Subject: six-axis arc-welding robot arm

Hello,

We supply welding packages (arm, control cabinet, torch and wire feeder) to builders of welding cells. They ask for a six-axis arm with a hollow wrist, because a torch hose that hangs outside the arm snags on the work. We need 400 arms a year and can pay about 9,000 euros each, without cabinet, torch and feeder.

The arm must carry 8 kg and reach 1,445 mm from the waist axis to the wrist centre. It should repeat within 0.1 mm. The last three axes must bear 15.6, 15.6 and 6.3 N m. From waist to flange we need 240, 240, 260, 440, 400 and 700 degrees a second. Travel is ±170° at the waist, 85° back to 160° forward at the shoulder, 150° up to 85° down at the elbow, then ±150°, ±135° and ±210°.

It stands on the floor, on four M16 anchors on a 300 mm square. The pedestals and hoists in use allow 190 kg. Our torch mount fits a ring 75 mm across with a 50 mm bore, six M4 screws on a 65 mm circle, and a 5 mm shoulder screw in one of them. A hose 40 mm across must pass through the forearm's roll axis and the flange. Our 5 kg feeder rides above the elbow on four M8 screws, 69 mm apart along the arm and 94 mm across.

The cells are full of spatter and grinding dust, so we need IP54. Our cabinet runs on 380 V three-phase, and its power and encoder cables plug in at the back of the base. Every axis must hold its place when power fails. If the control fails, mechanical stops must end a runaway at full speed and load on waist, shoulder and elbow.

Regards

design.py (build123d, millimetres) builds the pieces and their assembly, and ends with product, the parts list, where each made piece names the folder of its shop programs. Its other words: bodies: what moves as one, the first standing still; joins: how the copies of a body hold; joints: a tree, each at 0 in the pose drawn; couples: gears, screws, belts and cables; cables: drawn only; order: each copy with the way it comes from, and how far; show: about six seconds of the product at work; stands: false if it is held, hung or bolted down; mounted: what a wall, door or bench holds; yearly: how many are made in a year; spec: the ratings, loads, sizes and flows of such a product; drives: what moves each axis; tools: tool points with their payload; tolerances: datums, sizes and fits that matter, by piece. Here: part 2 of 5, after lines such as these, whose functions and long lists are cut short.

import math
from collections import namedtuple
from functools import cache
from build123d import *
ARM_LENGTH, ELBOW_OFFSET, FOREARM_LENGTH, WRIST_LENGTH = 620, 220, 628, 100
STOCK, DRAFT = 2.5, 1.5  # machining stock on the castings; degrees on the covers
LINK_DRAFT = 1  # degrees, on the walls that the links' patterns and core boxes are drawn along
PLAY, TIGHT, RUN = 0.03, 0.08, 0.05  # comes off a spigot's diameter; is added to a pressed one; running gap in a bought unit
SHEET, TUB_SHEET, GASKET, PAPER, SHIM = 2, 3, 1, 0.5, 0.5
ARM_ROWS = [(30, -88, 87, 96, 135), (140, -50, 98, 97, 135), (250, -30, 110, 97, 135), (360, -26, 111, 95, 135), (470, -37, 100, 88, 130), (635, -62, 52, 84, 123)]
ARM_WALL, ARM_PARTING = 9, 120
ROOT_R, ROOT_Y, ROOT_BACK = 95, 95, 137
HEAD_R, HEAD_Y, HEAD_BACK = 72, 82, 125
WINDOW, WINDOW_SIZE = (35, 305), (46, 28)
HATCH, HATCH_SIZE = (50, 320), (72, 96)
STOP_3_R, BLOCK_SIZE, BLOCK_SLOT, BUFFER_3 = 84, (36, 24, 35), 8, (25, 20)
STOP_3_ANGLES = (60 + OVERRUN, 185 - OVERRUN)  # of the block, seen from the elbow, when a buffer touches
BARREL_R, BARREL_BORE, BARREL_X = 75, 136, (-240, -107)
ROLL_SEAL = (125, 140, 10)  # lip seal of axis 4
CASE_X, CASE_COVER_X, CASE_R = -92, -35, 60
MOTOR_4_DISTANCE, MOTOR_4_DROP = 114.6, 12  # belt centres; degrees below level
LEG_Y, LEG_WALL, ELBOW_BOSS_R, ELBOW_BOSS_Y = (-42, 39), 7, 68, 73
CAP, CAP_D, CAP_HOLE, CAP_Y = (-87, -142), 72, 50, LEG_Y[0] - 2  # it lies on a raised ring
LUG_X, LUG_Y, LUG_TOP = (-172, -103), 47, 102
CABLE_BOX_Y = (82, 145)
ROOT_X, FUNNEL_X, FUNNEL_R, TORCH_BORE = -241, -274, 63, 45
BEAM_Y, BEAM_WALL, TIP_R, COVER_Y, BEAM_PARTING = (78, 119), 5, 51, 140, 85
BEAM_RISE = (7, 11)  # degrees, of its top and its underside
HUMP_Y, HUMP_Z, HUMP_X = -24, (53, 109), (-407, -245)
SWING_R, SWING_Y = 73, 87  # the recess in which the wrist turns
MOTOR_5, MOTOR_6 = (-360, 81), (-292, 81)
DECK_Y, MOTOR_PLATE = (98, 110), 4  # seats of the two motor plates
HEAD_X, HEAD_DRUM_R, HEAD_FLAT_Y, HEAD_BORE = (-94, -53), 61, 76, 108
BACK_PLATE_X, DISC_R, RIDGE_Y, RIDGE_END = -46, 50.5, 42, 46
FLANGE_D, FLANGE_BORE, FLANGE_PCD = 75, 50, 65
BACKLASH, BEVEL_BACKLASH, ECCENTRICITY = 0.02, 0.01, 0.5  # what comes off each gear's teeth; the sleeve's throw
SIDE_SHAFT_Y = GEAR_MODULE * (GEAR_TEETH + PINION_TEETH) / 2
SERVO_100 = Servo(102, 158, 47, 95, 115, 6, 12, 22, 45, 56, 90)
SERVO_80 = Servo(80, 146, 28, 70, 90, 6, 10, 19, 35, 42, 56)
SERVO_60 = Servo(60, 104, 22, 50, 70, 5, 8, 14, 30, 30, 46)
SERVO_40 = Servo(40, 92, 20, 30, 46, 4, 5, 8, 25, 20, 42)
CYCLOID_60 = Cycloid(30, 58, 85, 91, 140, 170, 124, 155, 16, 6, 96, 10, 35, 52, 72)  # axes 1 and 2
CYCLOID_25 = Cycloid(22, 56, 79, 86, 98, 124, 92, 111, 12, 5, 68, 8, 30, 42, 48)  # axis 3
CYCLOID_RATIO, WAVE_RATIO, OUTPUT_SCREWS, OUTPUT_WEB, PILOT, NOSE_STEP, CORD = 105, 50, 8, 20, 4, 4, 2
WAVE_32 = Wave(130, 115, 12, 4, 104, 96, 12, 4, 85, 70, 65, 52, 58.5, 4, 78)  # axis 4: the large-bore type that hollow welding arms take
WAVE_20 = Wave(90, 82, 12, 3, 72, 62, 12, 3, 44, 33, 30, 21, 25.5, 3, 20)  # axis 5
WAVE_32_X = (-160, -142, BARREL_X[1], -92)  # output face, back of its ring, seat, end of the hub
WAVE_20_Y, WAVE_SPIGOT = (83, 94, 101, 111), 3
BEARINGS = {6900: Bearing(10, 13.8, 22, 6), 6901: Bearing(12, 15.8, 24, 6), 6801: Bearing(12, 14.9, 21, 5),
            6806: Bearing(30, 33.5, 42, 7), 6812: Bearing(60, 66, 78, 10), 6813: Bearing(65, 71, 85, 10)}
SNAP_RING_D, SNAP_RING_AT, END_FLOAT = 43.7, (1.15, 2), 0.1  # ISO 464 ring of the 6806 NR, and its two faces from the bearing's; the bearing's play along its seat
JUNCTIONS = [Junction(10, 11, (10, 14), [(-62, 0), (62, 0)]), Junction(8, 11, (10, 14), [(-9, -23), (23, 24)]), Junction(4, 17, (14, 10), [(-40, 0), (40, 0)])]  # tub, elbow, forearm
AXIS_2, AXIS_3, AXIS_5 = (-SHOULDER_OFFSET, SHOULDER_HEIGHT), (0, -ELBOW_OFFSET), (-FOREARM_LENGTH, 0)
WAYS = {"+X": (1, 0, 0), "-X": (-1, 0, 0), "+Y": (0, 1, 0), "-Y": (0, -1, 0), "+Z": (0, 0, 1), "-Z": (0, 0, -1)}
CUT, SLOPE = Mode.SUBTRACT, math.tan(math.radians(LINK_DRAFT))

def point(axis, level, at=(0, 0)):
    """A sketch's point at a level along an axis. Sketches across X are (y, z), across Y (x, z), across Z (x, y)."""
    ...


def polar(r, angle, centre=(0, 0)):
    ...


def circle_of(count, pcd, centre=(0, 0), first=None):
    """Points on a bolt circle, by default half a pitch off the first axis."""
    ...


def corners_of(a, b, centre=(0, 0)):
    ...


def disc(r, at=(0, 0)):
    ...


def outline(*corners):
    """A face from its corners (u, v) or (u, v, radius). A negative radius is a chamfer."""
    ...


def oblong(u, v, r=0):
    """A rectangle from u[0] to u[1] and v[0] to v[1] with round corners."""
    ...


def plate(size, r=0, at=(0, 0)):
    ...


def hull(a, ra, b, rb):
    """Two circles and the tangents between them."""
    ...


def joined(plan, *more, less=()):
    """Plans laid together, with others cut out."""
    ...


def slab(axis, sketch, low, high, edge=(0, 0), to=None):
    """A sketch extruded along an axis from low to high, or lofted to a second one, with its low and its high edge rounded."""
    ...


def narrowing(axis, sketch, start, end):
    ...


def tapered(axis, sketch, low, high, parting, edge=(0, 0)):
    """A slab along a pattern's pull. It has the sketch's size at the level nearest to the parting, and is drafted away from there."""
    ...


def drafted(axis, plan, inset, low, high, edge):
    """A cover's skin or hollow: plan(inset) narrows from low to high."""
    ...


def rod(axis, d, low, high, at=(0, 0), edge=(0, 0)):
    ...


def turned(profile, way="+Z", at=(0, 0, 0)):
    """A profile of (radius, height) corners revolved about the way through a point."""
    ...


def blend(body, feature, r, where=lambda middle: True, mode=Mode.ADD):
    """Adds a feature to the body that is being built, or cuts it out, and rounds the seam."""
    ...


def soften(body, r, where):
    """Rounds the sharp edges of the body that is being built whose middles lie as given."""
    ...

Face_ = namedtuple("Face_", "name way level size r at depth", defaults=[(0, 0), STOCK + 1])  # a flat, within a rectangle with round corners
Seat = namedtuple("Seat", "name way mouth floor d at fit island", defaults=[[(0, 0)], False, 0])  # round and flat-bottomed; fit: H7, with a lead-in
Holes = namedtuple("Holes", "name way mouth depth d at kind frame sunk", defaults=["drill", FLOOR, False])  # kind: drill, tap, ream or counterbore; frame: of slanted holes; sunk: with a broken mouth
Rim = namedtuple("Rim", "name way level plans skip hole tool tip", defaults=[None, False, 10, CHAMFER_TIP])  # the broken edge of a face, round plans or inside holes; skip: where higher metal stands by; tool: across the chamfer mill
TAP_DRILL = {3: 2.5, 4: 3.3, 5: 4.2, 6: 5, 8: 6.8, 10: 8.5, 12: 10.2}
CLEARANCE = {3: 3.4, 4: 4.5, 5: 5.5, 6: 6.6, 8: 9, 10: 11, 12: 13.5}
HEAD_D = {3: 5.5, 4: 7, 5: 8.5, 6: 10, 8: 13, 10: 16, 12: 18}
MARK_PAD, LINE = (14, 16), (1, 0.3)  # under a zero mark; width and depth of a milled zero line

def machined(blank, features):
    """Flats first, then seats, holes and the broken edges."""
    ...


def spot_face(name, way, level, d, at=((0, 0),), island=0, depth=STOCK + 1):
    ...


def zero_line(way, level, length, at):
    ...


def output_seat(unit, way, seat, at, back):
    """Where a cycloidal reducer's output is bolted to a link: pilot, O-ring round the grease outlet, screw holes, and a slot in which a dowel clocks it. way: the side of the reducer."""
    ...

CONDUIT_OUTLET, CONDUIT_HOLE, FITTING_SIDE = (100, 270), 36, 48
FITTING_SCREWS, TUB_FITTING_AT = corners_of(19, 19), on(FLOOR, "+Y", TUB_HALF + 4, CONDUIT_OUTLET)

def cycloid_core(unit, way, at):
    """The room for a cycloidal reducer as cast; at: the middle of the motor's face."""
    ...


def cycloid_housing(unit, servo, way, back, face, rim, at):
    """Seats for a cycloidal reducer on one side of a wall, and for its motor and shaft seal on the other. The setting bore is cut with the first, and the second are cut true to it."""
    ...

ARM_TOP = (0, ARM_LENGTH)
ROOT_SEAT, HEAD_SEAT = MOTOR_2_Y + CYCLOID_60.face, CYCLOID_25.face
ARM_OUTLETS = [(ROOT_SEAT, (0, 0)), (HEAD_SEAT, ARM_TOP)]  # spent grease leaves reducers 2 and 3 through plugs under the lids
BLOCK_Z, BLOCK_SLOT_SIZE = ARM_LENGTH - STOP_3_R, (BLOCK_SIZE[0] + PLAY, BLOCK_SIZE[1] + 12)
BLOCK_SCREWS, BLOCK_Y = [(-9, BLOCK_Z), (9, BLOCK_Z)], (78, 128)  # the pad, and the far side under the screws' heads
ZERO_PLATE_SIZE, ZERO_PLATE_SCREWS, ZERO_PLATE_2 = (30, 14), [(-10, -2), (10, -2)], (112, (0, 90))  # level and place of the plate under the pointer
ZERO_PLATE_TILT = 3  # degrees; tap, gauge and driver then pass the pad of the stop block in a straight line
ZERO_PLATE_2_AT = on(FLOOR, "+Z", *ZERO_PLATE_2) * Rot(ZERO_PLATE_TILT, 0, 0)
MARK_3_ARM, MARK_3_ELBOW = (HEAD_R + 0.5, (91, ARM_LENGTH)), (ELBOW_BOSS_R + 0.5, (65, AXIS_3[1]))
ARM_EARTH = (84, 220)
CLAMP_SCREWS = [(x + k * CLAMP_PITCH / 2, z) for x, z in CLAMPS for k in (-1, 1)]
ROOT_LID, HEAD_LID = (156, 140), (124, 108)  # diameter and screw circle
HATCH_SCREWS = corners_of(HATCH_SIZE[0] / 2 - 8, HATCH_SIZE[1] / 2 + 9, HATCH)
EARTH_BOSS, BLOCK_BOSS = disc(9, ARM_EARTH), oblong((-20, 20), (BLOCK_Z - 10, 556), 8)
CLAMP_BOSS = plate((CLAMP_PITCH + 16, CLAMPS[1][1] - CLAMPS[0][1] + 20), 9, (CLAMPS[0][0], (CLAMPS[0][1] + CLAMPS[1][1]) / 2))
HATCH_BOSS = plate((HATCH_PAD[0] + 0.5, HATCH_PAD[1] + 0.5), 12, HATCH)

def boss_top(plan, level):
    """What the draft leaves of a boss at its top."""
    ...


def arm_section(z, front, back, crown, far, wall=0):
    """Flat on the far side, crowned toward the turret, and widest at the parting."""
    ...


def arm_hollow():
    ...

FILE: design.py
def zero_plate_boss():
    """Its top slopes as the plate lies; its other sides have the pattern's draft."""
    top, (x, y) = ZERO_PLATE_2
    section = lambda level, inset: oblong((x + inset - 17.5, x + 17.5 - inset), (ROOT_R + 4 + inset, top + (level - y) * math.tan(math.radians(ZERO_PLATE_TILT))), 2 - inset)
    low, high = y - 8, y + 20
    return slab("Y", section(low, (high - low) * SLOPE), low, high, to=section(high, 0))


@cache
def lower_arm_casting():
    boss = lambda sketch, low, high, edge=(0, 0): tapered("Y", sketch, low, high, ARM_PARTING, edge)
    with BuildPart() as arm:
        loft([arm_section(*row) for row in ARM_ROWS])
        blend(arm, boss(outline((-42.5, 500, 5), (26, 515, 34), (54.5, 548, 6), (20, 566), (-28, 560, 12)), BLOCK_Y[0], ARM_PARTING, (3, 0)), 4, lambda p: p.Y < ARM_PARTING - 1)  # pad of the stop of axis 3
        add(boss(disc(ROOT_R + 0.3), ROOT_Y - STOCK, ROOT_BACK + STOCK, (2, 3)))
        add(boss(disc(HEAD_R + 0.3, ARM_TOP), HEAD_Y - STOCK, HEAD_BACK + STOCK, (2, 3)))
        add(arm_hollow(), mode=CUT)
        # boss of the zero plate of axis 2, and bosses for screws and for the user's cables
        add(zero_plate_boss())
        add(boss(BLOCK_BOSS, ARM_PARTING + 1, BLOCK_Y[1]))
        add(boss(oblong((HEAD_R - 4, MARK_3_ARM[0] + (ARM_PARTING - MARK_3_ARM[1][0]) * SLOPE), (ARM_LENGTH - 9, ARM_LENGTH + 9), 1), MARK_3_ARM[1][0] - MARK_PAD[0] / 2, ARM_PARTING))
        add(boss(hull(polar(ROOT_R, 287), 8, polar(ROOT_R - 8, 287), 10), 110, 130, (2, 2)))
        add(boss(EARTH_BOSS, 127, ROOT_BACK))
        add(boss(disc(10, (-25, 380)), ARM_PARTING - 4, ROOT_BACK, (3.5, 2)))
        add(boss(CLAMP_BOSS, ARM_PARTING + 1, ROOT_BACK))
        add(boss(HATCH_BOSS, 124, ROOT_BACK))
        # the window and the hatch, through which the core is held
        blend(arm, tapered("Y", plate(WINDOW_SIZE, 4, WINDOW), 90, 112, 90), 2, lambda p: p.Y < 102, CUT)
        add(tapered("Y", plate(HATCH_SIZE, 10, HATCH), 120, 138, 138), mode=CUT)
        # pockets for the heads of the reducers' screws, and sumps behind the grease plugs
        for unit, (seat, at), face in zip((CYCLOID_60, CYCLOID_25), ARM_OUTLETS, (ROOT_Y, HEAD_Y)):
            add(tapered("Y", disc((unit.output_pcd + HEAD_D[unit.output_screw] + 12) / 2, at), seat + OUTPUT_WEB + STOCK, 145, 145, (2, 0)), mode=CUT)
            add(tapered("Y", disc(unit.output_ring / 2 - 4, at), face - 3, seat + OUTPUT_WEB - 11, face - 3, (0, 3)), mode=CUT)
    return arm.part


ARM_JIG = [Holes("zero plate screws", "+Z", 0, 6, 3, ZERO_PLATE_SCREWS, "tap", ZERO_PLATE_2_AT),
           Holes("stop screws", "-Y", BLOCK_Y[0], 54, CLEARANCE[8], BLOCK_SCREWS),
           Holes("earth screw", "+Y", ROOT_BACK, 8.5, 5, [ARM_EARTH], "tap"),
           Holes("clamp screws", "+Y", ROOT_BACK, 11, 5, CLAMP_SCREWS, "tap"),
           Holes("hatch screws", "+Y", ROOT_BACK, 8, 4, HATCH_SCREWS, "tap")]
ARM_ROOT_CUTS = [spot_face("hub face", "-Y", ROOT_Y, 2 * ROOT_R + 1, depth=STOCK),
                 spot_face("lid land", "+Y", ROOT_BACK, 2 * ROOT_R + 1, depth=STOCK),
                 *output_seat(CYCLOID_60, "-Y", ROOT_SEAT, (0, 0), "+Y"),
                 Holes("grease outlet", "+Y", ROOT_SEAT + OUTPUT_WEB, 15, 10, [(0, 0)], "tap"),
                 Holes("lid screws", "+Y", ROOT_BACK, 9, 4, circle_of(4, ROOT_LID[1]), "tap")]
ARM_HEAD_CUTS = [spot_face("hub face", "-Y", HEAD_Y, 2 * HEAD_R + 1, [ARM_TOP], depth=5),
                 Face_("slot of the stop block", "-Y", BLOCK_Y[0] + BLOCK_SLOT, BLOCK_SLOT_SIZE, 4, (0, BLOCK_Z), BLOCK_SLOT),
                 spot_face("lid land", "+Y", HEAD_BACK, 2 * HEAD_R + 1, [ARM_TOP]),
                 *output_seat(CYCLOID_25, "-Y", HEAD_SEAT, ARM_TOP, "+Y"),
                 Holes("grease outlet", "+Y", HEAD_SEAT + OUTPUT_WEB, 15, 10, [ARM_TOP], "tap"),
                 Holes("lid screws", "+Y", HEAD_BACK, 9, 4, circle_of(4, HEAD_LID[1], ARM_TOP), "tap")]
ARM_RIMS = [Rim("edge of the root's face", "-Y", ROOT_Y, [disc(ROOT_R - 0.15)], tool=4),
            Rim("edge of the head's face", "-Y", HEAD_Y, [disc(HEAD_R - 0.35, ARM_TOP)], oblong((-38, 46), (BLOCK_Z, ARM_LENGTH - 40)), tool=4),
            Rim("edge of the stop block's slot", "-Y", BLOCK_Y[0], [plate(BLOCK_SLOT_SIZE, 4, (0, BLOCK_Z))], disc(HEAD_R - 1, ARM_TOP), True, 4),
            Rim("edge of the root's land", "+Y", ROOT_BACK, [disc(ROOT_R)]),
            Rim("edge of the head's land", "+Y", HEAD_BACK, [disc(HEAD_R + 0.2, ARM_TOP)], oblong((-23, 23), (BLOCK_Z, ARM_LENGTH - 40)), tool=4),
            Rim("edges of the bosses on the far side", "+Y", ROOT_BACK, [boss_top(plan, ROOT_BACK) for plan in (EARTH_BOSS, CLAMP_BOSS, HATCH_BOSS)], tool=4),
            Rim("edge of the stop screws' boss", "+Y", BLOCK_Y[1], [boss_top(BLOCK_BOSS, BLOCK_Y[1])], disc(HEAD_R - 0.5, ARM_TOP), tool=4),
            Rim("step beside the head's land", "+Y", BLOCK_Y[1], [disc(HEAD_R + 0.5, ARM_TOP)], joined(disc(HEAD_R + 5, ARM_TOP), less=[plate((44, 60), at=(0, BLOCK_Z))]), True, 4)]


def make_lower_arm():
    return machined(lower_arm_casting(), ARM_JIG + ARM_ROOT_CUTS + ARM_HEAD_CUTS + ARM_RIMS)


# ======== Elbow ========
MOTOR_4 = polar(MOTOR_4_DISTANCE, 180 + MOTOR_4_DROP)
MOTOR_3_PAD, MOTOR_4_PAD = plate((84, 84), 12, AXIS_3), Pos(*MOTOR_4) * Rot(0, 0, MOTOR_4_DROP) * plate((61, 61), 6)
MOTOR_4_SCREWS = circle_of(4, SERVO_60.pcd, MOTOR_4, 45 + MOTOR_4_DROP)
CASE_SCREWS = [*[polar(BARREL_R - 8, angle) for angle in (-80, -22, 36, 94)], *[polar(CASE_R - 9, 180 + MOTOR_4_DROP + angle, MOTOR_4) for angle in (-82, 0, 82)]]
CABLE_BOX_SCREWS = [(-228, 22), (-126, 22), (-218, -80), (-124, -48)]
ELBOW_EARTH, CABLE_BOX_EARTH, CABLE_BOX_EARTH_Y = (-200, -52), (-212, -52), 126
LUGS = [(x, y) for x in LUG_X for y in (-LUG_Y, LUG_Y)]
ZERO_PIN, ZERO_PAD_Y = polar(BARREL_R + 7, 143), -BARREL_R - 1
ZERO_PADS = [(BARREL_X[0] + 9, -8), (ROOT_X - 8, -8)]
SPOUT, SPOUT_ANGLE, SPOUT_TILT, SPOUT_Y = (-124, -118), -50, 5, 116  # the conduit leaves toward axis 3, tilted away from the arm
SPOUT_FITTING_AT = Location(Plane(point("Y", SPOUT_Y, SPOUT), x_dir=WAYS["+Y"], z_dir=point("Y", 0, polar(1, SPOUT_ANGLE)))) * Rot(0, SPOUT_TILT, 0)
ELBOW_JUNCTION = (-154, -22)
JUNCTION_SCREWS = [(ELBOW_JUNCTION[0] - aside, ELBOW_JUNCTION[1] - along) for along, aside in JUNCTIONS[1].screws]
COIL_END, COIL_CLIP_SCREW = (-191, -10), (-191, 20)  # where the leads of motors 5 and 6 enter the barrel
LEAD_HOLE, LEAD_OUTLETS = 22, {3: (-50, -18, -160), 4: (-69, 8, -104)}  # where the leads of a motor leave the leg
GREASE_3 = {"+X": (ELBOW_BOSS_R - 0.3, (35, AXIS_3[1])), "-Z": (-311, (0, 28))}  # filler and drain: level and place
MOTOR_4_SLIDE, NUT_RING_D, NUT_RING_X = 1.5, 82, CASE_X - 8  # motor 4 slides either way to tension its belt


def case_plan(inset=0):
    return hull((0, 0), BARREL_R - inset, MOTOR_4, CASE_R - inset)


def cable_box_plan(inset=0):
    return outline((-238 + inset, 32 - inset, 14 - inset), (-238 + inset, -102 + inset, 42 - inset), (-115 - inset, -102 + inset, 14 - inset), (-115 - inset, 32 - inset, 14 - inset))


def elbow_leg():
    """The leg from the barrel down to axis 3."""
    with BuildPart() as leg:
        add(tapered("Y", outline((-232, -20), (-232.5, -62), (-42.5, -284), (-12, -313.5, 10), (22, -310.5, 16), (53.5, -286, 16), (56.5, -172, 20), (-18, -127.5, 14), (-50, -123.5, 20), (-98, -83.5, 30), (-112, -20)), *LEG_Y, 0))
        front = leg.edges().filter_by(lambda e: e.length > 250).sort_by(Axis.Y)
        fillet(front[0], 24)
        soften(leg, 5, lambda p: p.Y > LEG_Y[1] - 1 and p.Z < -50)
    return leg.part


def stop_sector():
    """Each of its flanks lies flat on a buffer of the stop block."""
    reach = BLOCK_SIZE[0] / 2 + BUFFER_3[1]
    first, second = ([polar(reach, angle + side * 90, polar(r, angle, AXIS_3)) for r in (44, 100)] for angle, side in zip(STOP_3_ANGLES, (1, -1)))
    return outline(first[0], (*first[1], 3), (*polar(104, sum(STOP_3_ANGLES) / 2, AXIS_3), 40), (*second[1], 3), second[0])


@cache
def leg_hollow():
    near, far = LEG_Y
    with BuildPart() as hollow:
        add(slab("Y", outline((-218, -62, 4), (-84, -218, 8), (-58, -160, 10), (-54, -137, 6), (-107, -96, 20), (-121, -62, 4)), near + LEG_WALL, far - LEG_WALL, (3.5, 3.5)))
        add(rod("X", 2 * BARREL_R - 2, -260, -90), mode=CUT)
        add(slab("Y", outline((-246, -48), (-46, -284), (-28, -258), (-226, -27)), near, near + 17), mode=CUT)
    return hollow.part


@cache
def elbow_casting():
    near, far = LEG_Y
    with BuildPart() as elbow:
        add(rod("X", 2 * BARREL_R, BARREL_X[0] - 20, 0))
        blend(elbow, elbow_leg(), 6)
        add([rod("X", 2 * BARREL_R + 20, BARREL_X[0] - 21, BARREL_X[0] - STOCK), rod("X", 2 * BARREL_R + 1, CASE_X, 1)], mode=CUT)
        # plate of the belt case, with the pad for motor 4
        add(slab("X", case_plan(-0.5), BARREL_X[1] + 3, CASE_X + STOCK, (3, 0)))
        add(slab("X", case_plan(6), BARREL_X[1] + 0.5, BARREL_X[1] + 5, (2, 0)))
        add(slab("X", MOTOR_4_PAD, BARREL_X[1] - STOCK, BARREL_X[1] + 3))
        # lugs for the wire feeder, each with a gusset
        for x, y in LUGS:
            add(turned([(0, 45), (14, 45), (10.5, LUG_TOP, 2), (0, LUG_TOP)], "+Z", (x, y, 0)))
            add(slab("Y", outline((x - 52, 50), (x, 50), (x, LUG_TOP - 1), (x - 8, LUG_TOP - 1)), y - 4, y + 4, (2, 2)))
        # boss for the zeroing pin and pad for the zero mark of axis 4
        add(slab("X", hull(ZERO_PIN, 7, polar(BARREL_R - 6, 143), 9), BARREL_X[0] + 1, BARREL_X[0] + 12))
        add(tapered("Y", plate((16, ZERO_PLATE_SIZE[0] + 2), 2, ZERO_PADS[0]), ZERO_PAD_Y, -68, 0))
        # land of the cable box, boss of axis 3 and the sector that meets the stop
        add(tapered("Y", cable_box_plan((20 - CABLE_BOX_Y[0]) * SLOPE), 20, CABLE_BOX_Y[0] - GASKET + STOCK, 0, (8, 0)))
        add(tapered("Y", disc(ELBOW_BOSS_R + 0.3, AXIS_3), far - 10, ELBOW_BOSS_Y, 0, (3, 0)))
        add(tapered("Y", stop_sector(), far - 2, ELBOW_BOSS_Y + 1, 0))
        mark_x = MARK_3_ELBOW[0] + (MARK_3_ELBOW[1][0] - 44) * SLOPE
        add(tapered("Y", oblong((ELBOW_BOSS_R - 4, mark_x), (AXIS_3[1] - 9, AXIS_3[1] + 9), 1), 44, MARK_3_ELBOW[1][0] + MARK_PAD[0] / 2, 0))
        add(tapered("Y", disc(CAP_D / 2 + 2, CAP), CAP_Y - STOCK, near + 1, 0, (1.5, 0)))
        # inside: barrel, hollow leg and cable ways
        add(rod("X", BARREL_BORE - 2 * STOCK, BARREL_X[0] - 5, BARREL_X[1] - STOCK, edge=(0, 2)), mode=CUT)
        add(rod("X", WAVE_32.spigot - 2 * STOCK, -120, -80), mode=CUT)
        add(rod("X", SERVO_60.spigot - 2 * STOCK, -120, -80, MOTOR_4), mode=CUT)
        add(leg_hollow(), mode=CUT)
        add(rod("Y", CAP_HOLE + 14, near + 1, near + 14, CAP))
        add(rod("X", LEAD_HOLE + 9, -101, LEAD_OUTLETS[4][0], LEAD_OUTLETS[4][1:], (0, 1.5)))
        add(slab("Y", oblong((-216, -176), (-34, 14), 10), 50, 90), mode=CUT)
        add(slab("Y", outline((-198, -70, 4), (-178, -94, 4), (-134, -94, 4), (-134, -70, 4)), 25, 90), mode=CUT)
        add(rod("Y", CAP_HOLE - 2 * STOCK, near - 9, near + 20, CAP), mode=CUT)
        add(rod("X", LEAD_HOLE, -120, -50, LEAD_OUTLETS[4][1:]), mode=CUT)
        # pocket of motor 3
        add(slab("Y", outline((-50, -262, 14), (-8, -304, 6), (18, -302, 8), (46, -282, 10), (46, -250), (70, -250), (70, -140), (26, -140), (26, -160), (-4, -152, 4), (-24, -134, 6), (-50, -166, 20)), near - 5, 5), mode=CUT)
        add(slab("Y", outline((-2, -118), (70, -118), (70, -252), (46, -252), (-2, -150)), near - 5, near + 12), mode=CUT)
        add(slab("Y", MOTOR_3_PAD, -STOCK, 6))
        add(cycloid_core(CYCLOID_25, "+Y", point("Y", 0, AXIS_3)), mode=CUT)
        add(rod("X", LEAD_HOLE, -80, -36, LEAD_OUTLETS[3][1:]), mode=CUT)
    return elbow.part


ELBOW_JIG = [Holes("feeder lugs", "+Z", LUG_TOP, 16, 8, LUGS, "tap", sunk=True),
             Holes("zeroing pin", "-X", BARREL_X[0] + 1, 13, 6, [ZERO_PIN], "tap"),
             Holes("zero plate screws", "-Y", ZERO_PAD_Y, 4.5, 3, [(ZERO_PADS[0][0] - v, ZERO_PADS[0][1] + u) for u, v in ZERO_PLATE_SCREWS], "tap"),
             Holes("grease filler", "+X", GREASE_3["+X"][0] + 1, 22, 6, [GREASE_3["+X"][1]], "tap"),
             Holes("grease drain", "-Z", GREASE_3["-Z"][0] - 2, 48, TAP_DRILL[6], [GREASE_3["-Z"][1]]),
             Holes("thread of the drain", "-Z", GREASE_3["-Z"][0] - 2, 12, 6, [GREASE_3["-Z"][1]], "tap")]
ELBOW_CUTS = [spot_face("front of the barrel", "-X", BARREL_X[0], 2 * BARREL_R + 8),
              Seat("seal seat", "-X", BARREL_X[0], BARREL_X[0] + ROLL_SEAL[2] + 0.5, ROLL_SEAL[1], fit=True),
              Seat("bore of the barrel", "-X", BARREL_X[0] + ROLL_SEAL[2] + 0.5, WAVE_32_X[1] + 7, BARREL_BORE),
              spot_face("face for reducer 4", "-X", BARREL_X[1], WAVE_32.body + 6),
              Seat("pilot of reducer 4 and seat of its input bearing", "-X", BARREL_X[1], CASE_X + STOCK + 0.5, WAVE_32.spigot, fit=True),
              Face_("face for motor 4", "-X", BARREL_X[1], (90, 170), 32, (-121.4, -20)),
              Face_("land of the belt case", "+X", CASE_X, (340, 162), 32, (-48, -4)),
              Seat("room for the nut ring", "+X", CASE_X, NUT_RING_X, NUT_RING_D + 2 * MOTOR_4_SLIDE + 1, [MOTOR_4]),
              Seat("room for the spigot of motor 4", "+X", NUT_RING_X, BARREL_X[1] - 0.5, SERVO_60.spigot + 2 * MOTOR_4_SLIDE + 1, [MOTOR_4]),
              Holes("screws of motor 4", "+X", NUT_RING_X, 9, SERVO_60.screw + 2 * MOTOR_4_SLIDE, MOTOR_4_SCREWS),
              Holes("screws of reducer 4", "+X", CASE_X, 17, CLEARANCE[4], circle_of(WAVE_32.body_screws, WAVE_32.body_pcd)),
              Holes("ways to the output screws of reducer 4", "+X", CASE_X, 19, HEAD_D[WAVE_32.ring_screw] + 1, circle_of(WAVE_32.ring_screws, WAVE_32.ring_pcd)),
              Holes("cover screws", "+X", CASE_X, 9.5, 5, CASE_SCREWS, "tap"),
              Face_("land of the cable box", "+Y", CABLE_BOX_Y[0] - GASKET, (190, 200), 32, (-176, -35)),
              Holes("cable box screws", "+Y", CABLE_BOX_Y[0] - GASKET, 11, 5, CABLE_BOX_SCREWS, "tap"),
              Holes("junction and clip screws", "+Y", CABLE_BOX_Y[0] - GASKET, 7.5, 4, [*JUNCTION_SCREWS, COIL_CLIP_SCREW], "tap"),
              Holes("earth screw", "+Y", CABLE_BOX_Y[0] - GASKET, 9, 5, [ELBOW_EARTH], "tap"),
              Face_("face for motor 3", "-Y", 0, (88, 88), 12, AXIS_3),
              *cycloid_housing(CYCLOID_25, SERVO_80, "+Y", "-Y", 0, ELBOW_BOSS_Y + 1, AXIS_3),
              spot_face("ring of the cap", "-Y", CAP_Y, CAP_D + 8, [CAP]),
              Seat("seat of the cap", "-Y", CAP_Y, CAP_Y + 10, CAP_HOLE, [CAP], True),
              Rim("edge of the face for motor 3", "-Y", 0, [MOTOR_3_PAD], plate((16, 20), at=(46, -254))),
              Rim("edge of the face for motor 4", "-X", BARREL_X[1], [MOTOR_4_PAD], disc(BARREL_R + 20), tip=0.45),
              Rim("edge of the barrel", "-X", BARREL_X[0], [disc(BARREL_R)]),
              Rim("edge of the belt case's land", "+X", CASE_X, [case_plan(-0.5)], plate((20, 60), at=(-LUG_Y, 75)) + plate((20, 60), at=(LUG_Y, 75))),
              Rim("edge of the cable box's land", "+Y", CABLE_BOX_Y[0] - GASKET, [cable_box_plan()]),
              Rim("edge of the cap's ring", "-Y", CAP_Y, [disc(CAP_D / 2 + 2, CAP)])]


def make_elbow_housing():
    return machined(elbow_casting(), ELBOW_JIG + ELBOW_CUTS)


CASE_FRONT, CASE_SCREW_X, TUBE_SEAL = CASE_X + GASKET, -50, (50, 62, 7)


def belt_cover_skin():
    return drafted("X", case_plan, 0.3, CASE_FRONT - STOCK, CASE_COVER_X, 9)


@cache
def belt_cover_casting():
    low = CASE_FRONT - STOCK
    with BuildPart() as hollow:
        add(drafted("X", case_plan, 5, low - 1, CASE_COVER_X - 5, 5))
        add([turned([(0, low - 2), (6.5, low - 2), (7.9, CASE_COVER_X), (0, CASE_COVER_X)], "+X", (0, *at)) for at in CASE_SCREWS], mode=CUT)
    with BuildPart() as cover:
        add(belt_cover_skin())
        add(hollow.part, mode=CUT)
        blend(cover, turned([(0, CASE_COVER_X - 11), (35, CASE_COVER_X - 11, 2), (36, CASE_COVER_X - 2), (0, CASE_COVER_X - 2)], "+X"), 2)
        add(turned([(0, CASE_COVER_X - 12), (28.5, CASE_COVER_X - 12), (28, CASE_COVER_X + 1), (0, CASE_COVER_X + 1)], "+X"), mode=CUT)
    return cover.part


BELT_COVER_CUTS = [Face_("land", "-X", CASE_FRONT, (340, 230), 32, (-48, -5)),
                   Holes("screw holes", "-X", CASE_FRONT, CASE_SCREW_X - CASE_FRONT + 1, CLEARANCE[5], CASE_SCREWS),
                   Seat("counterbores", "+X", CASE_COVER_X + 1, CASE_SCREW_X, 9.5, CASE_SCREWS),
                   Seat("seal seat", "+X", CASE_COVER_X, CASE_COVER_X - TUBE_SEAL[2], TUBE_SEAL[1], fit=True)]


def make_belt_cover():
    return machined(belt_cover_casting(), BELT_COVER_CUTS)


CABLE_BOX_SCREW_Y = CABLE_BOX_Y[0] + 46


def cable_box_skin():
    return drafted("Y", cable_box_plan, 0, CABLE_BOX_Y[0] - STOCK, CABLE_BOX_Y[1], 11)


@cache
def cable_box_casting():
    low, high = CABLE_BOX_Y
    with BuildPart() as hollow:
        add(drafted("Y", cable_box_plan, 5, low - STOCK - 1, high - 5, 6))
        add([turned([(0, low - 5), (9.5, low - 5), (11, high), (0, high)], "+Y", point("Y", 0, at)) for at in CABLE_BOX_SCREWS], mode=CUT)
        add(turned([(0, CABLE_BOX_EARTH_Y), (7, CABLE_BOX_EARTH_Y), (7.6, high), (0, high)], "+Y", point("Y", 0, CABLE_BOX_EARTH)), mode=CUT)
    with BuildPart() as box:
        add(cable_box_skin())
        add(SPOUT_FITTING_AT * slab("X", oblong((-25, 25), (-45, 0), 4), -25, 25, (3, 3)))
        add(hollow.part, mode=CUT)
        add(SPOUT_FITTING_AT * rod("Z", CONDUIT_HOLE, -51, 1), mode=CUT)
    return box.part


CABLE_BOX_JIG = [Holes("fitting screws", "+Z", 0, 9, 4, FITTING_SCREWS, "tap", SPOUT_FITTING_AT),
                 Holes("earth screw", "-Y", CABLE_BOX_EARTH_Y, 9, 5, [CABLE_BOX_EARTH], "tap")]
CABLE_BOX_CUTS = [Face_("land", "-Y", CABLE_BOX_Y[0], (190, 200), 32, (-176, -35)),
                  Holes("screw holes", "-Y", CABLE_BOX_Y[0], 47, CLEARANCE[5], CABLE_BOX_SCREWS),
                  Seat("counterbores", "+Y", CABLE_BOX_Y[1] + 1, CABLE_BOX_SCREW_Y, 9.5, CABLE_BOX_SCREWS)]

def make_cable_box():
    return machined(cable_box_casting(), CABLE_BOX_JIG + CABLE_BOX_CUTS)


# ======== Forearm ========
SPOOL_PCD, SPOOL_PILOT, SPOOL_SPIGOT, DUCT_D, DUCT_ANGLE = 96, 64, WAVE_32.mouth, 19, 12
SPOOL_SCREWS, DUCT = circle_of(6, SPOOL_PCD, first=DUCT_ANGLE + 30), polar(SPOOL_PCD / 2, DUCT_ANGLE)
TIP_BOSS_ANGLE = 231
TIP_BOSS = polar(TIP_R - 3.5, TIP_BOSS_ANGLE, AXIS_5)
COVER_SCREWS = [polar(TIP_R - 6, 135, AXIS_5), polar(TIP_R - 6, TIP_BOSS_ANGLE, AXIS_5), (-540, -28.5), (-440, -8.5), (-340, 9), (-253, -1), (-251, 58), (-408, 95), (-515, 66)]
PLATE_EARS = [(-32, -12), (32, 12)]
DECK_SCREWS = [[(x + u, z + v) for u, v in PLATE_EARS] for x, z in (MOTOR_5, MOTOR_6)]
TIP_WALL_Y, TIP_BOSS_D, ROOM_FLOOR_Y = 107, 53, BEAM_Y[0] + 6
FOREARM_JUNCTION, FOREARM_EARTH = (-392, 27), (-366, 50)
FOREARM_JUNCTION_SCREWS = [(FOREARM_JUNCTION[0] + along, FOREARM_JUNCTION[1]) for along, aside in JUNCTIONS[2].screws]
MARK_5_FOREARM, MARK_5_WRIST = (TIP_R + 2, (AXIS_5[0], 95)), (TIP_R + 1.5, (0, 79))


def beam_plan(inset=0):
    """The side of the forearm: it rises from the wrist to the hump that holds the motors."""
    r, top, back = TIP_R - inset, HUMP_Z[1] - inset, HUMP_X[1] - inset
    over, under = polar(r, 90 + BEAM_RISE[0], AXIS_5), polar(r, BEAM_RISE[1] - 90, AXIS_5)
    rest = outline(over, (*polar(75, BEAM_RISE[0], over), 200), (-385, top, 80), (back, top, 14 - inset), (back, -9 + inset, 10 - inset), (*polar(274, BEAM_RISE[1], under), 150), under)
    return Face(Wire([*[e for e in rest.edges() if (e @ 0.5).X > 10 - FOREARM_LENGTH], Edge.make_three_point_arc(under, polar(r, 180, AXIS_5), over)]))


def cover_plan():
    """Where forearm and cover meet, midway between their drafted edges, with the boss at their tip."""
    return joined(beam_plan(0.03), disc(6.4, TIP_BOSS))


def forearm_hump():
    """The room for motors 5 and 6, which lies over the torch cable's way."""
    (front, back), inner = HUMP_X, BEAM_Y[0]
    with BuildPart() as hump:
        add(slab("Z", outline((back, HUMP_Y, 14), (front + 8, HUMP_Y, 22), (front - 4, inner - 16, 50), (front - 76, inner + 14), (back, inner + 14)), HUMP_Z[0] - 5, HUMP_Z[1] + 5))
        add(tapered("Y", outline((-560, 59.5), (-384, HUMP_Z[1] + 0.3, 90), (-200, HUMP_Z[1] + 0.3), (-200, HUMP_Z[0] - 2), (-560, HUMP_Z[0] - 2)), -40, 110, 110), mode=Mode.INTERSECT)
        fillet([e for e in hump.edges() if abs((e % 0.5).Z) < 0.5 and (e @ 0.5).Y < inner + 13], 8)
    return hump.part


def forearm_root():
    """The round root, cut off like a quill toward the beam."""
    with BuildPart() as root:
        add(turned([(0, 0), (BARREL_R - 1, 0), (BARREL_R - 1, 80, 600), (BARREL_R + 3, 160), (0, 160)], "-X", (ROOT_X + STOCK, 0, 0)))
        add(slab("Z", outline((-279, -90), (-279, 4, 50), (-324, 38, 120), (-382, 55, 150), (-462, 82), (-490, 82), (-490, -90)), -90, 90), mode=CUT)
        soften(root, 4, lambda p: -397 < p.X < FUNNEL_X)
        add(slab("Y", outline((-320, -80), (-384, -44, 60), (-397, 2), (-397, 80), (-420, 80), (-420, -80)), 0, 90), mode=CUT)
    return root.part


def funnel():
    """The mouth from which the torch cable leaves axis 4."""
    with BuildPart() as mouth:
        add(slab("Y", outline((-270, -90), (-270, 37), (-330, HUMP_Z[0] - 0.5, 30), (-374, HUMP_Z[0] - 0.5, 24), (-378, -12, 50), (-312, -70), (-300, -90)), -90, 90))
        add(rod("X", 2 * FUNNEL_R, -440, FUNNEL_X, edge=(0, 4)), mode=Mode.INTERSECT)
        add(slab("Z", outline((-270, -90), (-270, 31), (-296, 50, 10), (-440, 64), (-440, -90)), -90, 90), mode=Mode.INTERSECT)
        soften(mouth, 2.8, lambda p: p.X < FUNNEL_X - 3)
    return mouth.part


def funnel_relief():
    """The shallow panel in the funnel's far wall."""
    with BuildPart() as relief:
        add(slab("Y", outline((-368, 22, 10), (-346, 38, 6), (-300, 2, 20), (-299, -30, 4), (-356, -18, 30)), 40, 70))
        add(slab("Z", outline((-296, 30), (-296, 52.5), (-440, 66.5), (-440, 30)), -90, 90), mode=Mode.INTERSECT)
    return relief.part


def forearm_pockets():
    """The room of motors 5 and 6, and the way from it to the duct"""
    with BuildPart() as nose:  # it follows the hump's front, so that the wall stays even
        add(slab("Z", outline((-375, HUMP_Y + 8), (-392, HUMP_Y + 8, 12), (-402, 66, 40), (-440, ROOM_FLOOR_Y + 1), (-440, 95), (-375, 95)), HUMP_Z[0], HUMP_Z[1]))
        add(slab("Y", outline((-450, HUMP_Z[0] + 8), (-370, HUMP_Z[0] + 8), (-370, HUMP_Z[1] - 8), (-384, HUMP_Z[1] - 8, 20), (-450, 82)), HUMP_Y, 100), mode=Mode.INTERSECT)
    return [slab("Y", oblong((-385, HUMP_X[1] - 6), (HUMP_Z[0] + 5, HUMP_Z[1] - 5.8), 6), HUMP_Y + 5, 95, (3, 0)), nose.part,
            slab("Y", outline((-335, 10, 8), (-252, 1, 8), (-252, 46, 8), (-335, 46, 8)), 61, 95),
            slab("Y", oblong((-335, -258), (30, 66), 8), 61.5, 75), slab("Y", oblong((-269, -253), (0, 21), 6), 36, 64)]


@cache
def forearm_casting():
    land = BEAM_Y[1] + STOCK
    with BuildPart() as gusset:
        add(slab("Z", outline((-247, 30), (-330, 42), (-382, 55.5, 150), (-462, 82.5), (-462, 100), (-247, 100)), -20, 70))
        add(tapered("Y", beam_plan(1.5), 20, 110, 110), mode=Mode.INTERSECT)
    with BuildPart() as room:
        add(tapered("Y", beam_plan(BEAM_WALL), ROOM_FLOOR_Y, land + 1, land + 1, (2, 0)))
        add(rod("Y", 2 * SWING_R + 12, 70, SWING_Y + 6, AXIS_5), mode=CUT)
        add(rod("Y", 2 * TIP_R + 2, 70, TIP_WALL_Y + STOCK, AXIS_5), mode=CUT)
        add(rod("Y", TIP_BOSS_D + 2 * STOCK, 70, WAVE_20_Y[3] + 2, AXIS_5), mode=CUT)
    with BuildPart() as arm:
        add(tapered("Y", beam_plan((BEAM_PARTING - BEAM_Y[1]) * SLOPE), BEAM_Y[0], land, BEAM_PARTING, (6.5, 0)))
        blend(arm, forearm_hump(), 8, lambda p: p.Z < HUMP_Z[0] + 1)
        add(gusset.part)
        add(forearm_root())
        add(slab("X", hull(ZERO_PIN, 7, polar(BARREL_R - 6, 143), 9), ROOT_X - 20, ROOT_X - 1, (2, 0)))
        add(tapered("Y", plate((MARK_PAD[0] + 0.3, MARK_PAD[1] + 0.3), 2, ZERO_PADS[1]), ZERO_PAD_Y, -70, 0))
        mark_top = MARK_5_FOREARM[0] + (MARK_5_FOREARM[1][1] - BEAM_PARTING) * SLOPE
        add(tapered("Y", oblong((AXIS_5[0] - 8.5, AXIS_5[0] + 8.5), (TIP_R - 3, mark_top), 1), BEAM_PARTING, MARK_5_FOREARM[1][1] + MARK_PAD[0] / 2, BEAM_PARTING))
        add(tapered("Y", disc(7, TIP_BOSS), BEAM_PARTING, land, BEAM_PARTING))
        add([funnel(), funnel_relief()], mode=CUT)
        add(rod("X", TORCH_BORE, -280, -230), mode=CUT)
        add(tapered("Y", disc(SWING_R, AXIS_5), 70, SWING_Y - STOCK, 70), mode=CUT)
        # inside: belt room, motor pocket and the duct from axis 4
        add([room.part, *forearm_pockets(), rod("X", DUCT_D, -260, -230, DUCT)], mode=CUT)
        add([rod("Y", 11, 86, land, at) for at in COVER_SCREWS])
        for level, screws in zip(DECK_Y, DECK_SCREWS):
            add([slab("Y", hull((x, z), 5.5, (x, z + (13 if z > MOTOR_5[1] else -14) * 0.8), 4), 76, level + STOCK) for x, z in screws])
        add(rod("Y", BEARINGS[6806].outside - 2 * STOCK, 70, 120, AXIS_5), mode=CUT)
        add(rod("Y", WAVE_20.ring + 4 - 2 * STOCK, 70, WAVE_20_Y[1] + 4 - STOCK, AXIS_5), mode=CUT)
    return arm.part


FOREARM_JIG = [Holes("zeroing pin", "-X", ROOT_X - 21, 21, 6, [ZERO_PIN]),
               Holes("junction screws", "+Y", ROOM_FLOOR_Y, 5.5, 4, FOREARM_JUNCTION_SCREWS, "tap"),
               Holes("earth screw", "+Y", ROOM_FLOOR_Y, 9, 5, [FOREARM_EARTH], "tap")]
FOREARM_CUTS = [spot_face("face for the wrist", "-Y", SWING_Y, 2 * SWING_R + 1, [AXIS_5], depth=SWING_Y - BEAM_Y[0] + 1),
                Seat("room for the reducer's ring", "-Y", SWING_Y, WAVE_20_Y[1] + 4, WAVE_20.ring + 4, [AXIS_5]),
                Seat("face for reducer 5", "-Y", WAVE_20_Y[1] + 4 - STOCK, WAVE_20_Y[2], WAVE_20.body + 2, [AXIS_5]),
                Seat("seat of the input bearing", "-Y", WAVE_20_Y[2], WAVE_20_Y[3] + 2.5, BEARINGS[6806].outside, [AXIS_5], True),
                Seat("pilot of reducer 5 and shoulder of the snap ring", "-Y", WAVE_20_Y[2], WAVE_20_Y[2] + WAVE_SPIGOT + SNAP_RING_AT[1] + END_FLOAT, WAVE_20.spigot, [AXIS_5], True),
                Holes("screws of reducer 5", "-Y", WAVE_20_Y[2], 10, CLEARANCE[3], circle_of(WAVE_20.body_screws, WAVE_20.body_pcd, AXIS_5)),
                spot_face("top of the bearing's boss", "+Y", WAVE_20_Y[3] - 0.5, TIP_BOSS_D + 8, [AXIS_5]),
                Seat("mouth of the bearing's seat", "+Y", WAVE_20_Y[3] - 0.5, WAVE_20_Y[3] - 1.5, BEARINGS[6806].outside, [AXIS_5], True),
                spot_face("screw seats of reducer 5", "+Y", TIP_WALL_Y, WAVE_20.body + 4, [AXIS_5], TIP_BOSS_D),
                Face_("land of the cover", "+Y", BEAM_Y[1], (510, 230), 32, (-462, 30)),
                Holes("cover screws", "+Y", BEAM_Y[1], 10, 4, COVER_SCREWS, "tap"),
                *[f for level, at in zip(DECK_Y, DECK_SCREWS) for f in (spot_face("motor plate seats", "+Y", level, 18, at), Holes("motor plate screws", "+Y", level, 9, 4, at, "tap"))],
                spot_face("back of the root", "+X", ROOT_X, 2 * BARREL_R + 4),
                Seat("pilot of the spool", "+X", ROOT_X, ROOT_X - 3.5, SPOOL_PILOT, fit=True),
                Holes("spool screws", "+X", ROOT_X, 12, 6, SPOOL_SCREWS, "tap"),
                Rim("edge of the face for the wrist", "-Y", SWING_Y, [joined(beam_plan((SWING_Y - BEAM_Y[1]) * SLOPE), disc(7, TIP_BOSS))],
                    oblong((AXIS_5[0] + 38, 0), (-150, 150)) + plate((22, 10), at=(AXIS_5[0], TIP_R))),
                Rim("edge of the cover's land", "+Y", BEAM_Y[1], [cover_plan()]),
                Rim("edge of the root", "+X", ROOT_X, [disc(BARREL_R - 1)])]


def make_forearm():
    return machined(forearm_casting(), FOREARM_JIG + FOREARM_CUTS)


COVER_LAND, COVER_SCREW_Y = BEAM_Y[1] + GASKET, BEAM_Y[1] + 8


def forearm_cover_skin():
    low = COVER_LAND - STOCK
    with BuildPart() as skin:
        add(drafted("Y", beam_plan, 0, low, COVER_Y, 8.5))
        add(turned([(0, low), (6.5, low), (6.1, COVER_Y - 7, 4), (0, COVER_Y - 7)], "+Y", point("Y", 0, TIP_BOSS)))
    return skin.part


@cache
def forearm_cover_casting():
    low = COVER_LAND - STOCK
    with BuildPart() as hollow:
        add(drafted("Y", beam_plan, BEAM_WALL, low - 1, COVER_Y - 3.5, 4))
        add([turned([(0, low - 2), (5.2, low - 2), (5.8, COVER_Y), (0, COVER_Y)], "+Y", point("Y", 0, at)) for at in COVER_SCREWS], mode=CUT)
    with BuildPart() as cover:
        add(forearm_cover_skin())
        add(hollow.part, mode=CUT)
    return cover.part


FOREARM_COVER_CUTS = [Face_("land", "-Y", COVER_LAND, (510, 230), 32, (-462, 30)),
                      Holes("screw holes", "-Y", COVER_LAND, 9, CLEARANCE[4], COVER_SCREWS),
                      Seat("counterbores", "+Y", COVER_Y + 1, COVER_SCREW_Y, 8, COVER_SCREWS),
                      Rim("edge of the land", "-Y", COVER_LAND, [cover_plan()])]


def make_forearm_cover():
    return machined(forearm_cover_casting(), FOREARM_COVER_CUTS)


# ======== Wrist ========
SIDE_SHAFT, SLEEVE, SLEEVE_D, SLEEVE_FLAT = (SIDE_SHAFT_Y, 0), (SIDE_SHAFT_Y, ECCENTRICITY), 28, 10
RIDGE_SCREWS = [(SIDE_SHAFT_Y, z) for z in (-24, 24)]
HEAD_SCREWS = [*[polar(HEAD_DRUM_R - 3.6, angle) for angle in (50, 93, 136, 180, 224, 267, 310)], *RIDGE_SCREWS]
ROLLER_X, ROLLER_BEARING = -85, (70, 86, 8)  # crossed roller bearing of axis 6
FLANGE_SEAL, GEAR_SEAL = (FLANGE_D, 85, 6), (55, 63, 5)
CLAMP_RING_SCREWS, CLAMP_RING_X = circle_of(6, 95), ROLLER_X + ROLLER_BEARING[2]
BODY_FACE_X, NIP = HEAD_X[1] + PAPER, 0.2  # behind the gasket; how far the flange's bearing stands out of its seat
SLEEVE_X, CROSS_BEARING_Y = (BODY_FACE_X + SHIM, -24), WAVE_20_Y[0] - SHIM - BEARINGS[6900].width
SIDE_BEARINGS_X = (SLEEVE_X[0], SLEEVE_X[1] - BEARINGS[6901].width)
SLEEVE_SCREWS = [(sum(SLEEVE_X) / 2, SIDE_SHAFT_Y + side) for side in (-7.5, 7.5)]  # one is slackened and the other tightened to turn the sleeve
WRIST_VENT, WRIST_RING = (-8, SIDE_SHAFT_Y - 9), (30, 2)  # vent of the grease room; O-ring under reducer 5
HEAD_RIBS, NIPPLE_X, NIPPLE_R = (117, 228), -61, HEAD_DRUM_R + 1.5
NIPPLE_AT = Rot(HEAD_RIBS[0] - 90, 0, 0)
HEAD_PARTING = CLAMP_RING_X + STOCK  # on the ledge inside, so that the pattern forms the bore too
NIPPLE_SEAT = NIPPLE_AT * Pos(HEAD_PARTING, 0, NIPPLE_R) * Rot(0, LINK_DRAFT, 0) * Pos(NIPPLE_X - HEAD_PARTING, 0, 0)


def head_plan(more=0):
    """The drum of the wrist, drawn out to a flat over the side shaft."""
    r, corner = HEAD_DRUM_R + more, (HEAD_FLAT_Y + more, 26)
    angle = math.degrees(math.atan2(corner[1], corner[0]) + math.acos(r / math.hypot(*corner)))
    over, under = polar(r, angle), polar(r, -angle)
    rest = outline(over, under, (corner[0], -corner[1], 7), (*corner, 7))
    return Face(Wire([*[e for e in rest.edges() if e.length < 100], Edge.make_three_point_arc(over, (-r, 0), under)]))


@cache
def wrist_head_casting():
    front, back = HEAD_X
    with BuildPart() as head:
        add(tapered("X", head_plan((back - HEAD_PARTING) * SLOPE), front - STOCK, back + STOCK, HEAD_PARTING, (5.5, 0)))
        # two ribs on the drum; the upper one widens into the boss of the grease nipple
        add(tapered("X", hull(polar(HEAD_DRUM_R - 1, HEAD_RIBS[0]), 3.5, polar(HEAD_DRUM_R - 6, HEAD_RIBS[0]), 5), front + 5, HEAD_PARTING, HEAD_PARTING, (1.5, 0)))
        add(NIPPLE_AT * tapered("X", oblong((-5.5, 5.5), (HEAD_DRUM_R - 5, NIPPLE_R), 1.5), HEAD_PARTING - 2, NIPPLE_X + 5.5, HEAD_PARTING, (1, 1)))
        add(tapered("X", hull(polar(HEAD_DRUM_R - 3, HEAD_RIBS[1]), 7, polar(HEAD_DRUM_R - 8, HEAD_RIBS[1]), 9), front + 4, front + 24, HEAD_PARTING, (1, 3)))
        add([tapered("X", disc(38), front - 5, HEAD_PARTING, front - 5), tapered("X", disc(HEAD_BORE / 2 - STOCK), HEAD_PARTING, back + 5, back + 5)], mode=CUT)
    return head.part


WRIST_HEAD_JIG = [Holes("grease nipple", "+Z", 1, 12, 6, [(0, 0)], "tap", NIPPLE_SEAT)]
WRIST_HEAD_CUTS = [Face_("front", "-X", HEAD_X[0], (200, 190), 32, (7, 0)),
                   zero_line("-X", HEAD_X[0], 14, (0, 50.5)),
                   Seat("seal seat", "-X", HEAD_X[0], HEAD_X[0] + FLANGE_SEAL[2] + 0.5, FLANGE_SEAL[1], fit=True),
                   Seat("shoulder", "-X", HEAD_X[0] + FLANGE_SEAL[2] + 0.5, ROLLER_X + 0.5, 81),
                   Face_("back", "+X", HEAD_X[1], (200, 190), 32, (7, 0)),
                   Seat("gear room", "+X", HEAD_X[1], CLAMP_RING_X - NIP, HEAD_BORE, fit=True),
                   Seat("bearing seat", "+X", CLAMP_RING_X - NIP, ROLLER_X, ROLLER_BEARING[1], fit=True),
                   Seat("pinion room", "+X", HEAD_X[1], -72, 21, [SIDE_SHAFT]),
                   Holes("clamp ring screws", "+X", CLAMP_RING_X - NIP, 6.5, 3, CLAMP_RING_SCREWS, "tap"),
                   Holes("head screws", "+X", HEAD_X[1], 11, 3, HEAD_SCREWS, "tap")]


def make_wrist_head():
    return machined(wrist_head_casting(), WRIST_HEAD_CUTS + WRIST_HEAD_JIG)


def ridge_plan(inset=0):
    """The ridge over the side shaft."""
    half = [(BACK_PLATE_X - 3, 35 - inset, 3), (2, 33 - inset, 20), (22, 21 - inset, 14), (RIDGE_END + 0.5 - inset, 19 - inset, 6)]
    return outline(*half, *[(x, -z, r) for x, z, r in half[::-1]])


BACK_PLATE_STOCK = 1.5  # at the parting; the seats of its screws are sunk


@cache
def wrist_body_casting():
    """Parted across the middle of ridge and disc."""
    between_ends = lambda x, y: tapered("Z", oblong(x, y), -70, 70, 0)
    with BuildPart() as foot:
        add(slab("Y", ridge_plan(0.2), 64, 75, to=ridge_plan(-8)))
        add(turned([(0, 60), (36, 60), (44, 75), (0, 75)], "+Y"), mode=Mode.INTERSECT)
    with BuildPart() as ridge:
        add(slab("Y", ridge_plan(), RIDGE_Y - 2, HEAD_FLAT_Y + 5))
        add(narrowing("Z", oblong((BACK_PLATE_X - 2, RIDGE_END), (RIDGE_Y, HEAD_FLAT_Y + 3)), 0, 70), mode=Mode.INTERSECT)
        soften(ridge, 2.5, lambda p: p.Y < RIDGE_Y + 1 and p.X > BACK_PLATE_X and p.Z > 1)
        mirror(about=Plane.XY)
    with BuildPart() as back_plate:
        add(slab("X", head_plan(), HEAD_X[1] - 9, BACK_PLATE_X + 3))
        add(between_ends((HEAD_X[1] - 3 - STOCK, BACK_PLATE_X + BACK_PLATE_STOCK), (-90, HEAD_FLAT_Y - 0.1)), mode=Mode.INTERSECT)
    with BuildPart() as body:
        add(turned([(0, 69), (38, 70, 10), (DISC_R, 78, 3), (DISC_R, SWING_Y + 5), (0, SWING_Y + 5)], "+Y"))
        add(between_ends((-60, 60), (60, SWING_Y + 0.4 + STOCK)), mode=Mode.INTERSECT)
        add([ridge.part, foot.part, back_plate.part])
        add(tapered("Z", plate(MARK_PAD[::-1], 2, MARK_5_WRIST[1]), 38, MARK_5_WRIST[0], 0))
        add(rod("X", GEAR_SEAL[0] + 3, -65, -40), mode=CUT)
    return body.part


WRIST_BODY_CUTS = [Face_("top of the spigot", "-X", HEAD_X[1] - 2, (200, 190), 32, (7, 0), STOCK + 1.5),
                   Seat("face for the head", "-X", HEAD_X[1] - 2, BODY_FACE_X, 170, island=HEAD_BORE - PLAY),
                   Seat("seal seat", "-X", HEAD_X[1] - 2, HEAD_X[1] + GEAR_SEAL[2], GEAR_SEAL[1], fit=True),
                   Seat("seat of the sleeve", "-X", HEAD_X[1] - 2, SLEEVE_X[1] + 0.5, SLEEVE_D, [SLEEVE], True),
                   Seat("bevel room", "-X", SLEEVE_X[1] + 0.5, 0, 26, [SIDE_SHAFT]),
                   Holes("head screws", "-X", BODY_FACE_X, 8.5, CLEARANCE[3], HEAD_SCREWS),
                   Holes("holes for the driver", "+X", 34, 34 - BACK_PLATE_X, 7, RIDGE_SCREWS, "counterbore"),
                   Holes("seats of the other screws", "+X", BACK_PLATE_X + 2, 2, 6, HEAD_SCREWS[:-len(RIDGE_SCREWS)], "counterbore"),
                   spot_face("face of the disc", "+Y", SWING_Y - 0.5, 2 * DISC_R + 4),
                   Seat("pilot of reducer 5", "+Y", SWING_Y - 0.5, WAVE_20_Y[0], WAVE_20.ring, fit=True),
                   Seat("groove of the O-ring", "+Y", WAVE_20_Y[0], WAVE_20_Y[0] - 0.75 * WRIST_RING[1], WRIST_RING[0] + 3 * WRIST_RING[1], island=WRIST_RING[0]),
                   Seat("cross shaft bearing", "+Y", WAVE_20_Y[0], CROSS_BEARING_Y - SHIM, BEARINGS[6900].outside, fit=True),
                   Seat("pinion room", "+Y", CROSS_BEARING_Y - SHIM, 64, 19),
                   Holes("reducer screws", "+Y", WAVE_20_Y[0], 6, 3, circle_of(WAVE_20.ring_screws, WAVE_20.ring_pcd), "tap")]
SLEEVE_SCREW_TOP, VENT_TOP = 23, 33
WRIST_BODY_JIG = [Holes("way to the sleeve's screws", "+Z", 36, 36 - SLEEVE_SCREW_TOP, CLEARANCE[4], SLEEVE_SCREWS),
                  Holes("sleeve's screws", "+Z", SLEEVE_SCREW_TOP, 14, 4, SLEEVE_SCREWS, "tap"),
                  Holes("vent", "+Z", 36, 30, TAP_DRILL[5], [WRIST_VENT]),
                  Holes("thread of the vent", "+Z", 36, 12, 5, [WRIST_VENT], "tap")]


def make_wrist_body():
    return machined(wrist_body_casting(), WRIST_BODY_CUTS + WRIST_BODY_JIG)


# ======== Servo motors: z along the shaft, the flange's face at z = 0, the sockets toward +x ========
POWER_SOCKET, ENCODER_SOCKET, PLUG_THREAD = (57, 0, -106), (51, -17, -185), 16


def servo_section(servo, shrink=0):
    """Square, with a groove at each corner for the mounting screws."""
    half = servo.side / 2 - shrink
    with BuildSketch() as section:
        add(plate((2 * half, 2 * half), servo.side / 14))
        groove = servo.pcd / 2 / math.sqrt(2) - HEAD_D[servo.screw] / 2 - 1.2
        add([plate((30, 30), HEAD_D[servo.screw] / 2 + 1, at) for at in corners_of(groove + 15, groove + 15)], mode=CUT)
    return section.face()


def brake_face(servo):
    return -servo.flange - servo.stack - servo.side * 0.22


@cache
def make_servo_stator(servo):
    with BuildPart() as stator:
        add(slab("Z", plate((servo.side, servo.side), servo.side / 12), -servo.flange, 0, (0.8, 0.5)))
        add(slab("Z", servo_section(servo), brake_face(servo), -servo.flange))
        add(turned([(0, 0), (servo.spigot / 2 - PLAY / 2, 0), (servo.spigot / 2 - PLAY / 2, 2), (servo.spigot / 2 - 0.5, 2.5), (0, 2.5)]))
        half = servo.side / 2
        if servo is SERVO_100:
            add(slab("X", plate((34, 34), 3, POWER_SOCKET[1:]), half - 1, POWER_SOCKET[0]))
            add(rod("X", PLUG_THREAD, POWER_SOCKET[0] - 7, POWER_SOCKET[0], POWER_SOCKET[1:]), mode=CUT)
        else:
            add(slab("X", plate((servo.side * 0.34, servo.side * 0.34), 2, (0, -servo.body * 0.42)), half - 1, half + servo.side * 0.15, (0, 1.5)))  # terminal box
        if servo is SERVO_60:
            add(rod("X", 8, half, half + 16, (0, -servo.body * 0.42 + 5), (0, 1)))  # gland of its lead
        add([rod("Z", CLEARANCE[servo.screw], -servo.flange, 0, at) for at in circle_of(4, servo.pcd)], mode=CUT)
        add(rod("Z", servo.rotor + 1, -servo.flange - servo.stack - 5, -servo.flange - 3), mode=CUT)
        add(rod("Z", servo.shaft + 0.1, -servo.body, 3), mode=CUT)
    return stator.part


@cache
def make_servo_brake(servo):
    with BuildPart() as brake:
        add(slab("Z", servo_section(servo), -servo.body, brake_face(servo), (0.6, 0)))
        add(rod("Z", servo.rotor * 1.1 + 1, brake_face(servo) - 8, brake_face(servo) - 3), mode=CUT)
        add(rod("Z", servo.shaft + 0.1, -servo.body, 0), mode=CUT)
    return brake.part


@cache
def make_servo_encoder(servo):
    end, half = -servo.body - servo.cap, servo.side / 2
    with BuildPart() as encoder:
        if servo is SERVO_100:
            add(slab("Z", plate((88, 88), 16), -servo.body - 7, -servo.body, (2, 0)))
            add(slab("Z", plate((83, 83), 19), end, -servo.body - 7, (3, 0)))
            add(slab("X", plate((62, 30), 3, (0, ENCODER_SOCKET[2])), 36, ENCODER_SOCKET[0]))
            add(rod("X", PLUG_THREAD, ENCODER_SOCKET[0] - 7, ENCODER_SOCKET[0], ENCODER_SOCKET[1:]), mode=CUT)
        else:
            cut = servo.side * 0.2
            eight = lambda h, c: outline(*[p for i, k in ((1, 1), (-1, 1), (-1, -1), (1, -1)) for p in [(i * h, k * (h - c)), (i * (h - c), k * h)][::i * k]])
            add(slab("Z", eight(half, cut), end + servo.cap * 0.4, -servo.body))
            loft([Pos(0, 0, end + servo.cap * 0.4) * eight(half, cut), Pos(0, 0, end) * eight(half * 0.82, cut)])
            add(slab("X", plate((servo.side * 0.26, servo.cap * 0.5), 1.5, (0, -servo.body - servo.cap * 0.3)), half - 1, half + servo.side * 0.08))
            if servo is not SERVO_40:
                add(rod("X", 7, half, half + 14, (0, -servo.body - servo.cap * 0.3), (0, 1)))  # gland of its lead
        add([rod("Z", HEAD_D[servo.screw] + 1, end, -servo.body, at) for at in circle_of(4, servo.pcd)], mode=CUT)
        add(rod("Z", servo.rotor * 0.8 + 2, -servo.body - servo.cap * 0.5, -servo.body), mode=CUT)
    return encoder.part


KEYS = {22: (6, 2.5), 19: (6, 2.5), 14: (5, 2)}  # ISO 773 keys: width, and height over the shaft


@cache
def make_servo_rotor(servo):
    r, magnet, lining = servo.shaft / 2 - PLAY / 2, servo.rotor / 2, servo.rotor * 0.55
    front, back, code = -servo.flange - 4, -servo.flange - servo.stack - 4, -servo.body - servo.cap * 0.35
    disc_z = brake_face(servo) - 3.5
    with BuildPart() as rotor:
        add(turned([(0, servo.reach), (r - 0.5, servo.reach), (r, servo.reach - 0.5), (r, front), (magnet, front), (magnet, back), (r, back), (r, disc_z), (lining, disc_z),
                    (lining, disc_z - 4), (r, disc_z - 4), (r, code + 1), (servo.rotor * 0.4, code + 1), (servo.rotor * 0.4, code), (0, code)]))
        if servo.shaft in KEYS:
            width, height = KEYS[servo.shaft]
            add(slab("X", plate((width - PLAY, servo.reach - 12), width / 2 - 0.1, (0, servo.reach / 2 + 4)), 0, servo.shaft / 2 + height))
        else:
            add(slab("X", oblong((-5, 5), (4, servo.reach)), servo.shaft / 2 - 0.5, servo.shaft), mode=CUT)  # flat for the set screw
        if servo.shaft > 14:
            add(rod("Z", 6, servo.reach - 18, servo.reach), mode=CUT)
    return rotor.part


def plug_collar():
    return turned([(0, -5), (PLUG_THREAD / 2, -5), (PLUG_THREAD / 2, 0), (14.5, 0, -0.6), (14.5, 12, -0.6), (12, 12), (12, 28), (0, 28)])


@cache
def make_encoder_plug():
    with BuildPart() as plug:
        add(plug_collar())
        add(rod("Z", 28, 14, 50, edge=(1, 6)))
    return plug.part


PLUG_ELBOW, PLUG_OUTLET = 40, 30


@cache
def make_power_plug():
    """Angled: its cable leaves toward the motor's flange."""
    with BuildPart() as plug:
        add(plug_collar())
        add(slab("Z", plate((30, 30), 4), PLUG_ELBOW - 15, PLUG_ELBOW + 13, (2, 3)))
        add(rod("Y", 22, 10, PLUG_OUTLET, (0, PLUG_ELBOW), (0, 2)))
    return plug.part


# ======== Cycloidal reducers: z from the motor's face toward the link ========
def cycloid_steps(unit):
    """The carrier's skin: it runs in the case on the two main bearings."""
    neck, race, rim = unit.spigot / 2 - 10, unit.output / 2 + 2.5, unit.output / 2 - PLAY / 2
    return neck, race, rim, unit.seat + 2, unit.end - 6


def case_screw_seat(unit):
    return unit.end - unit.case_screw - 1
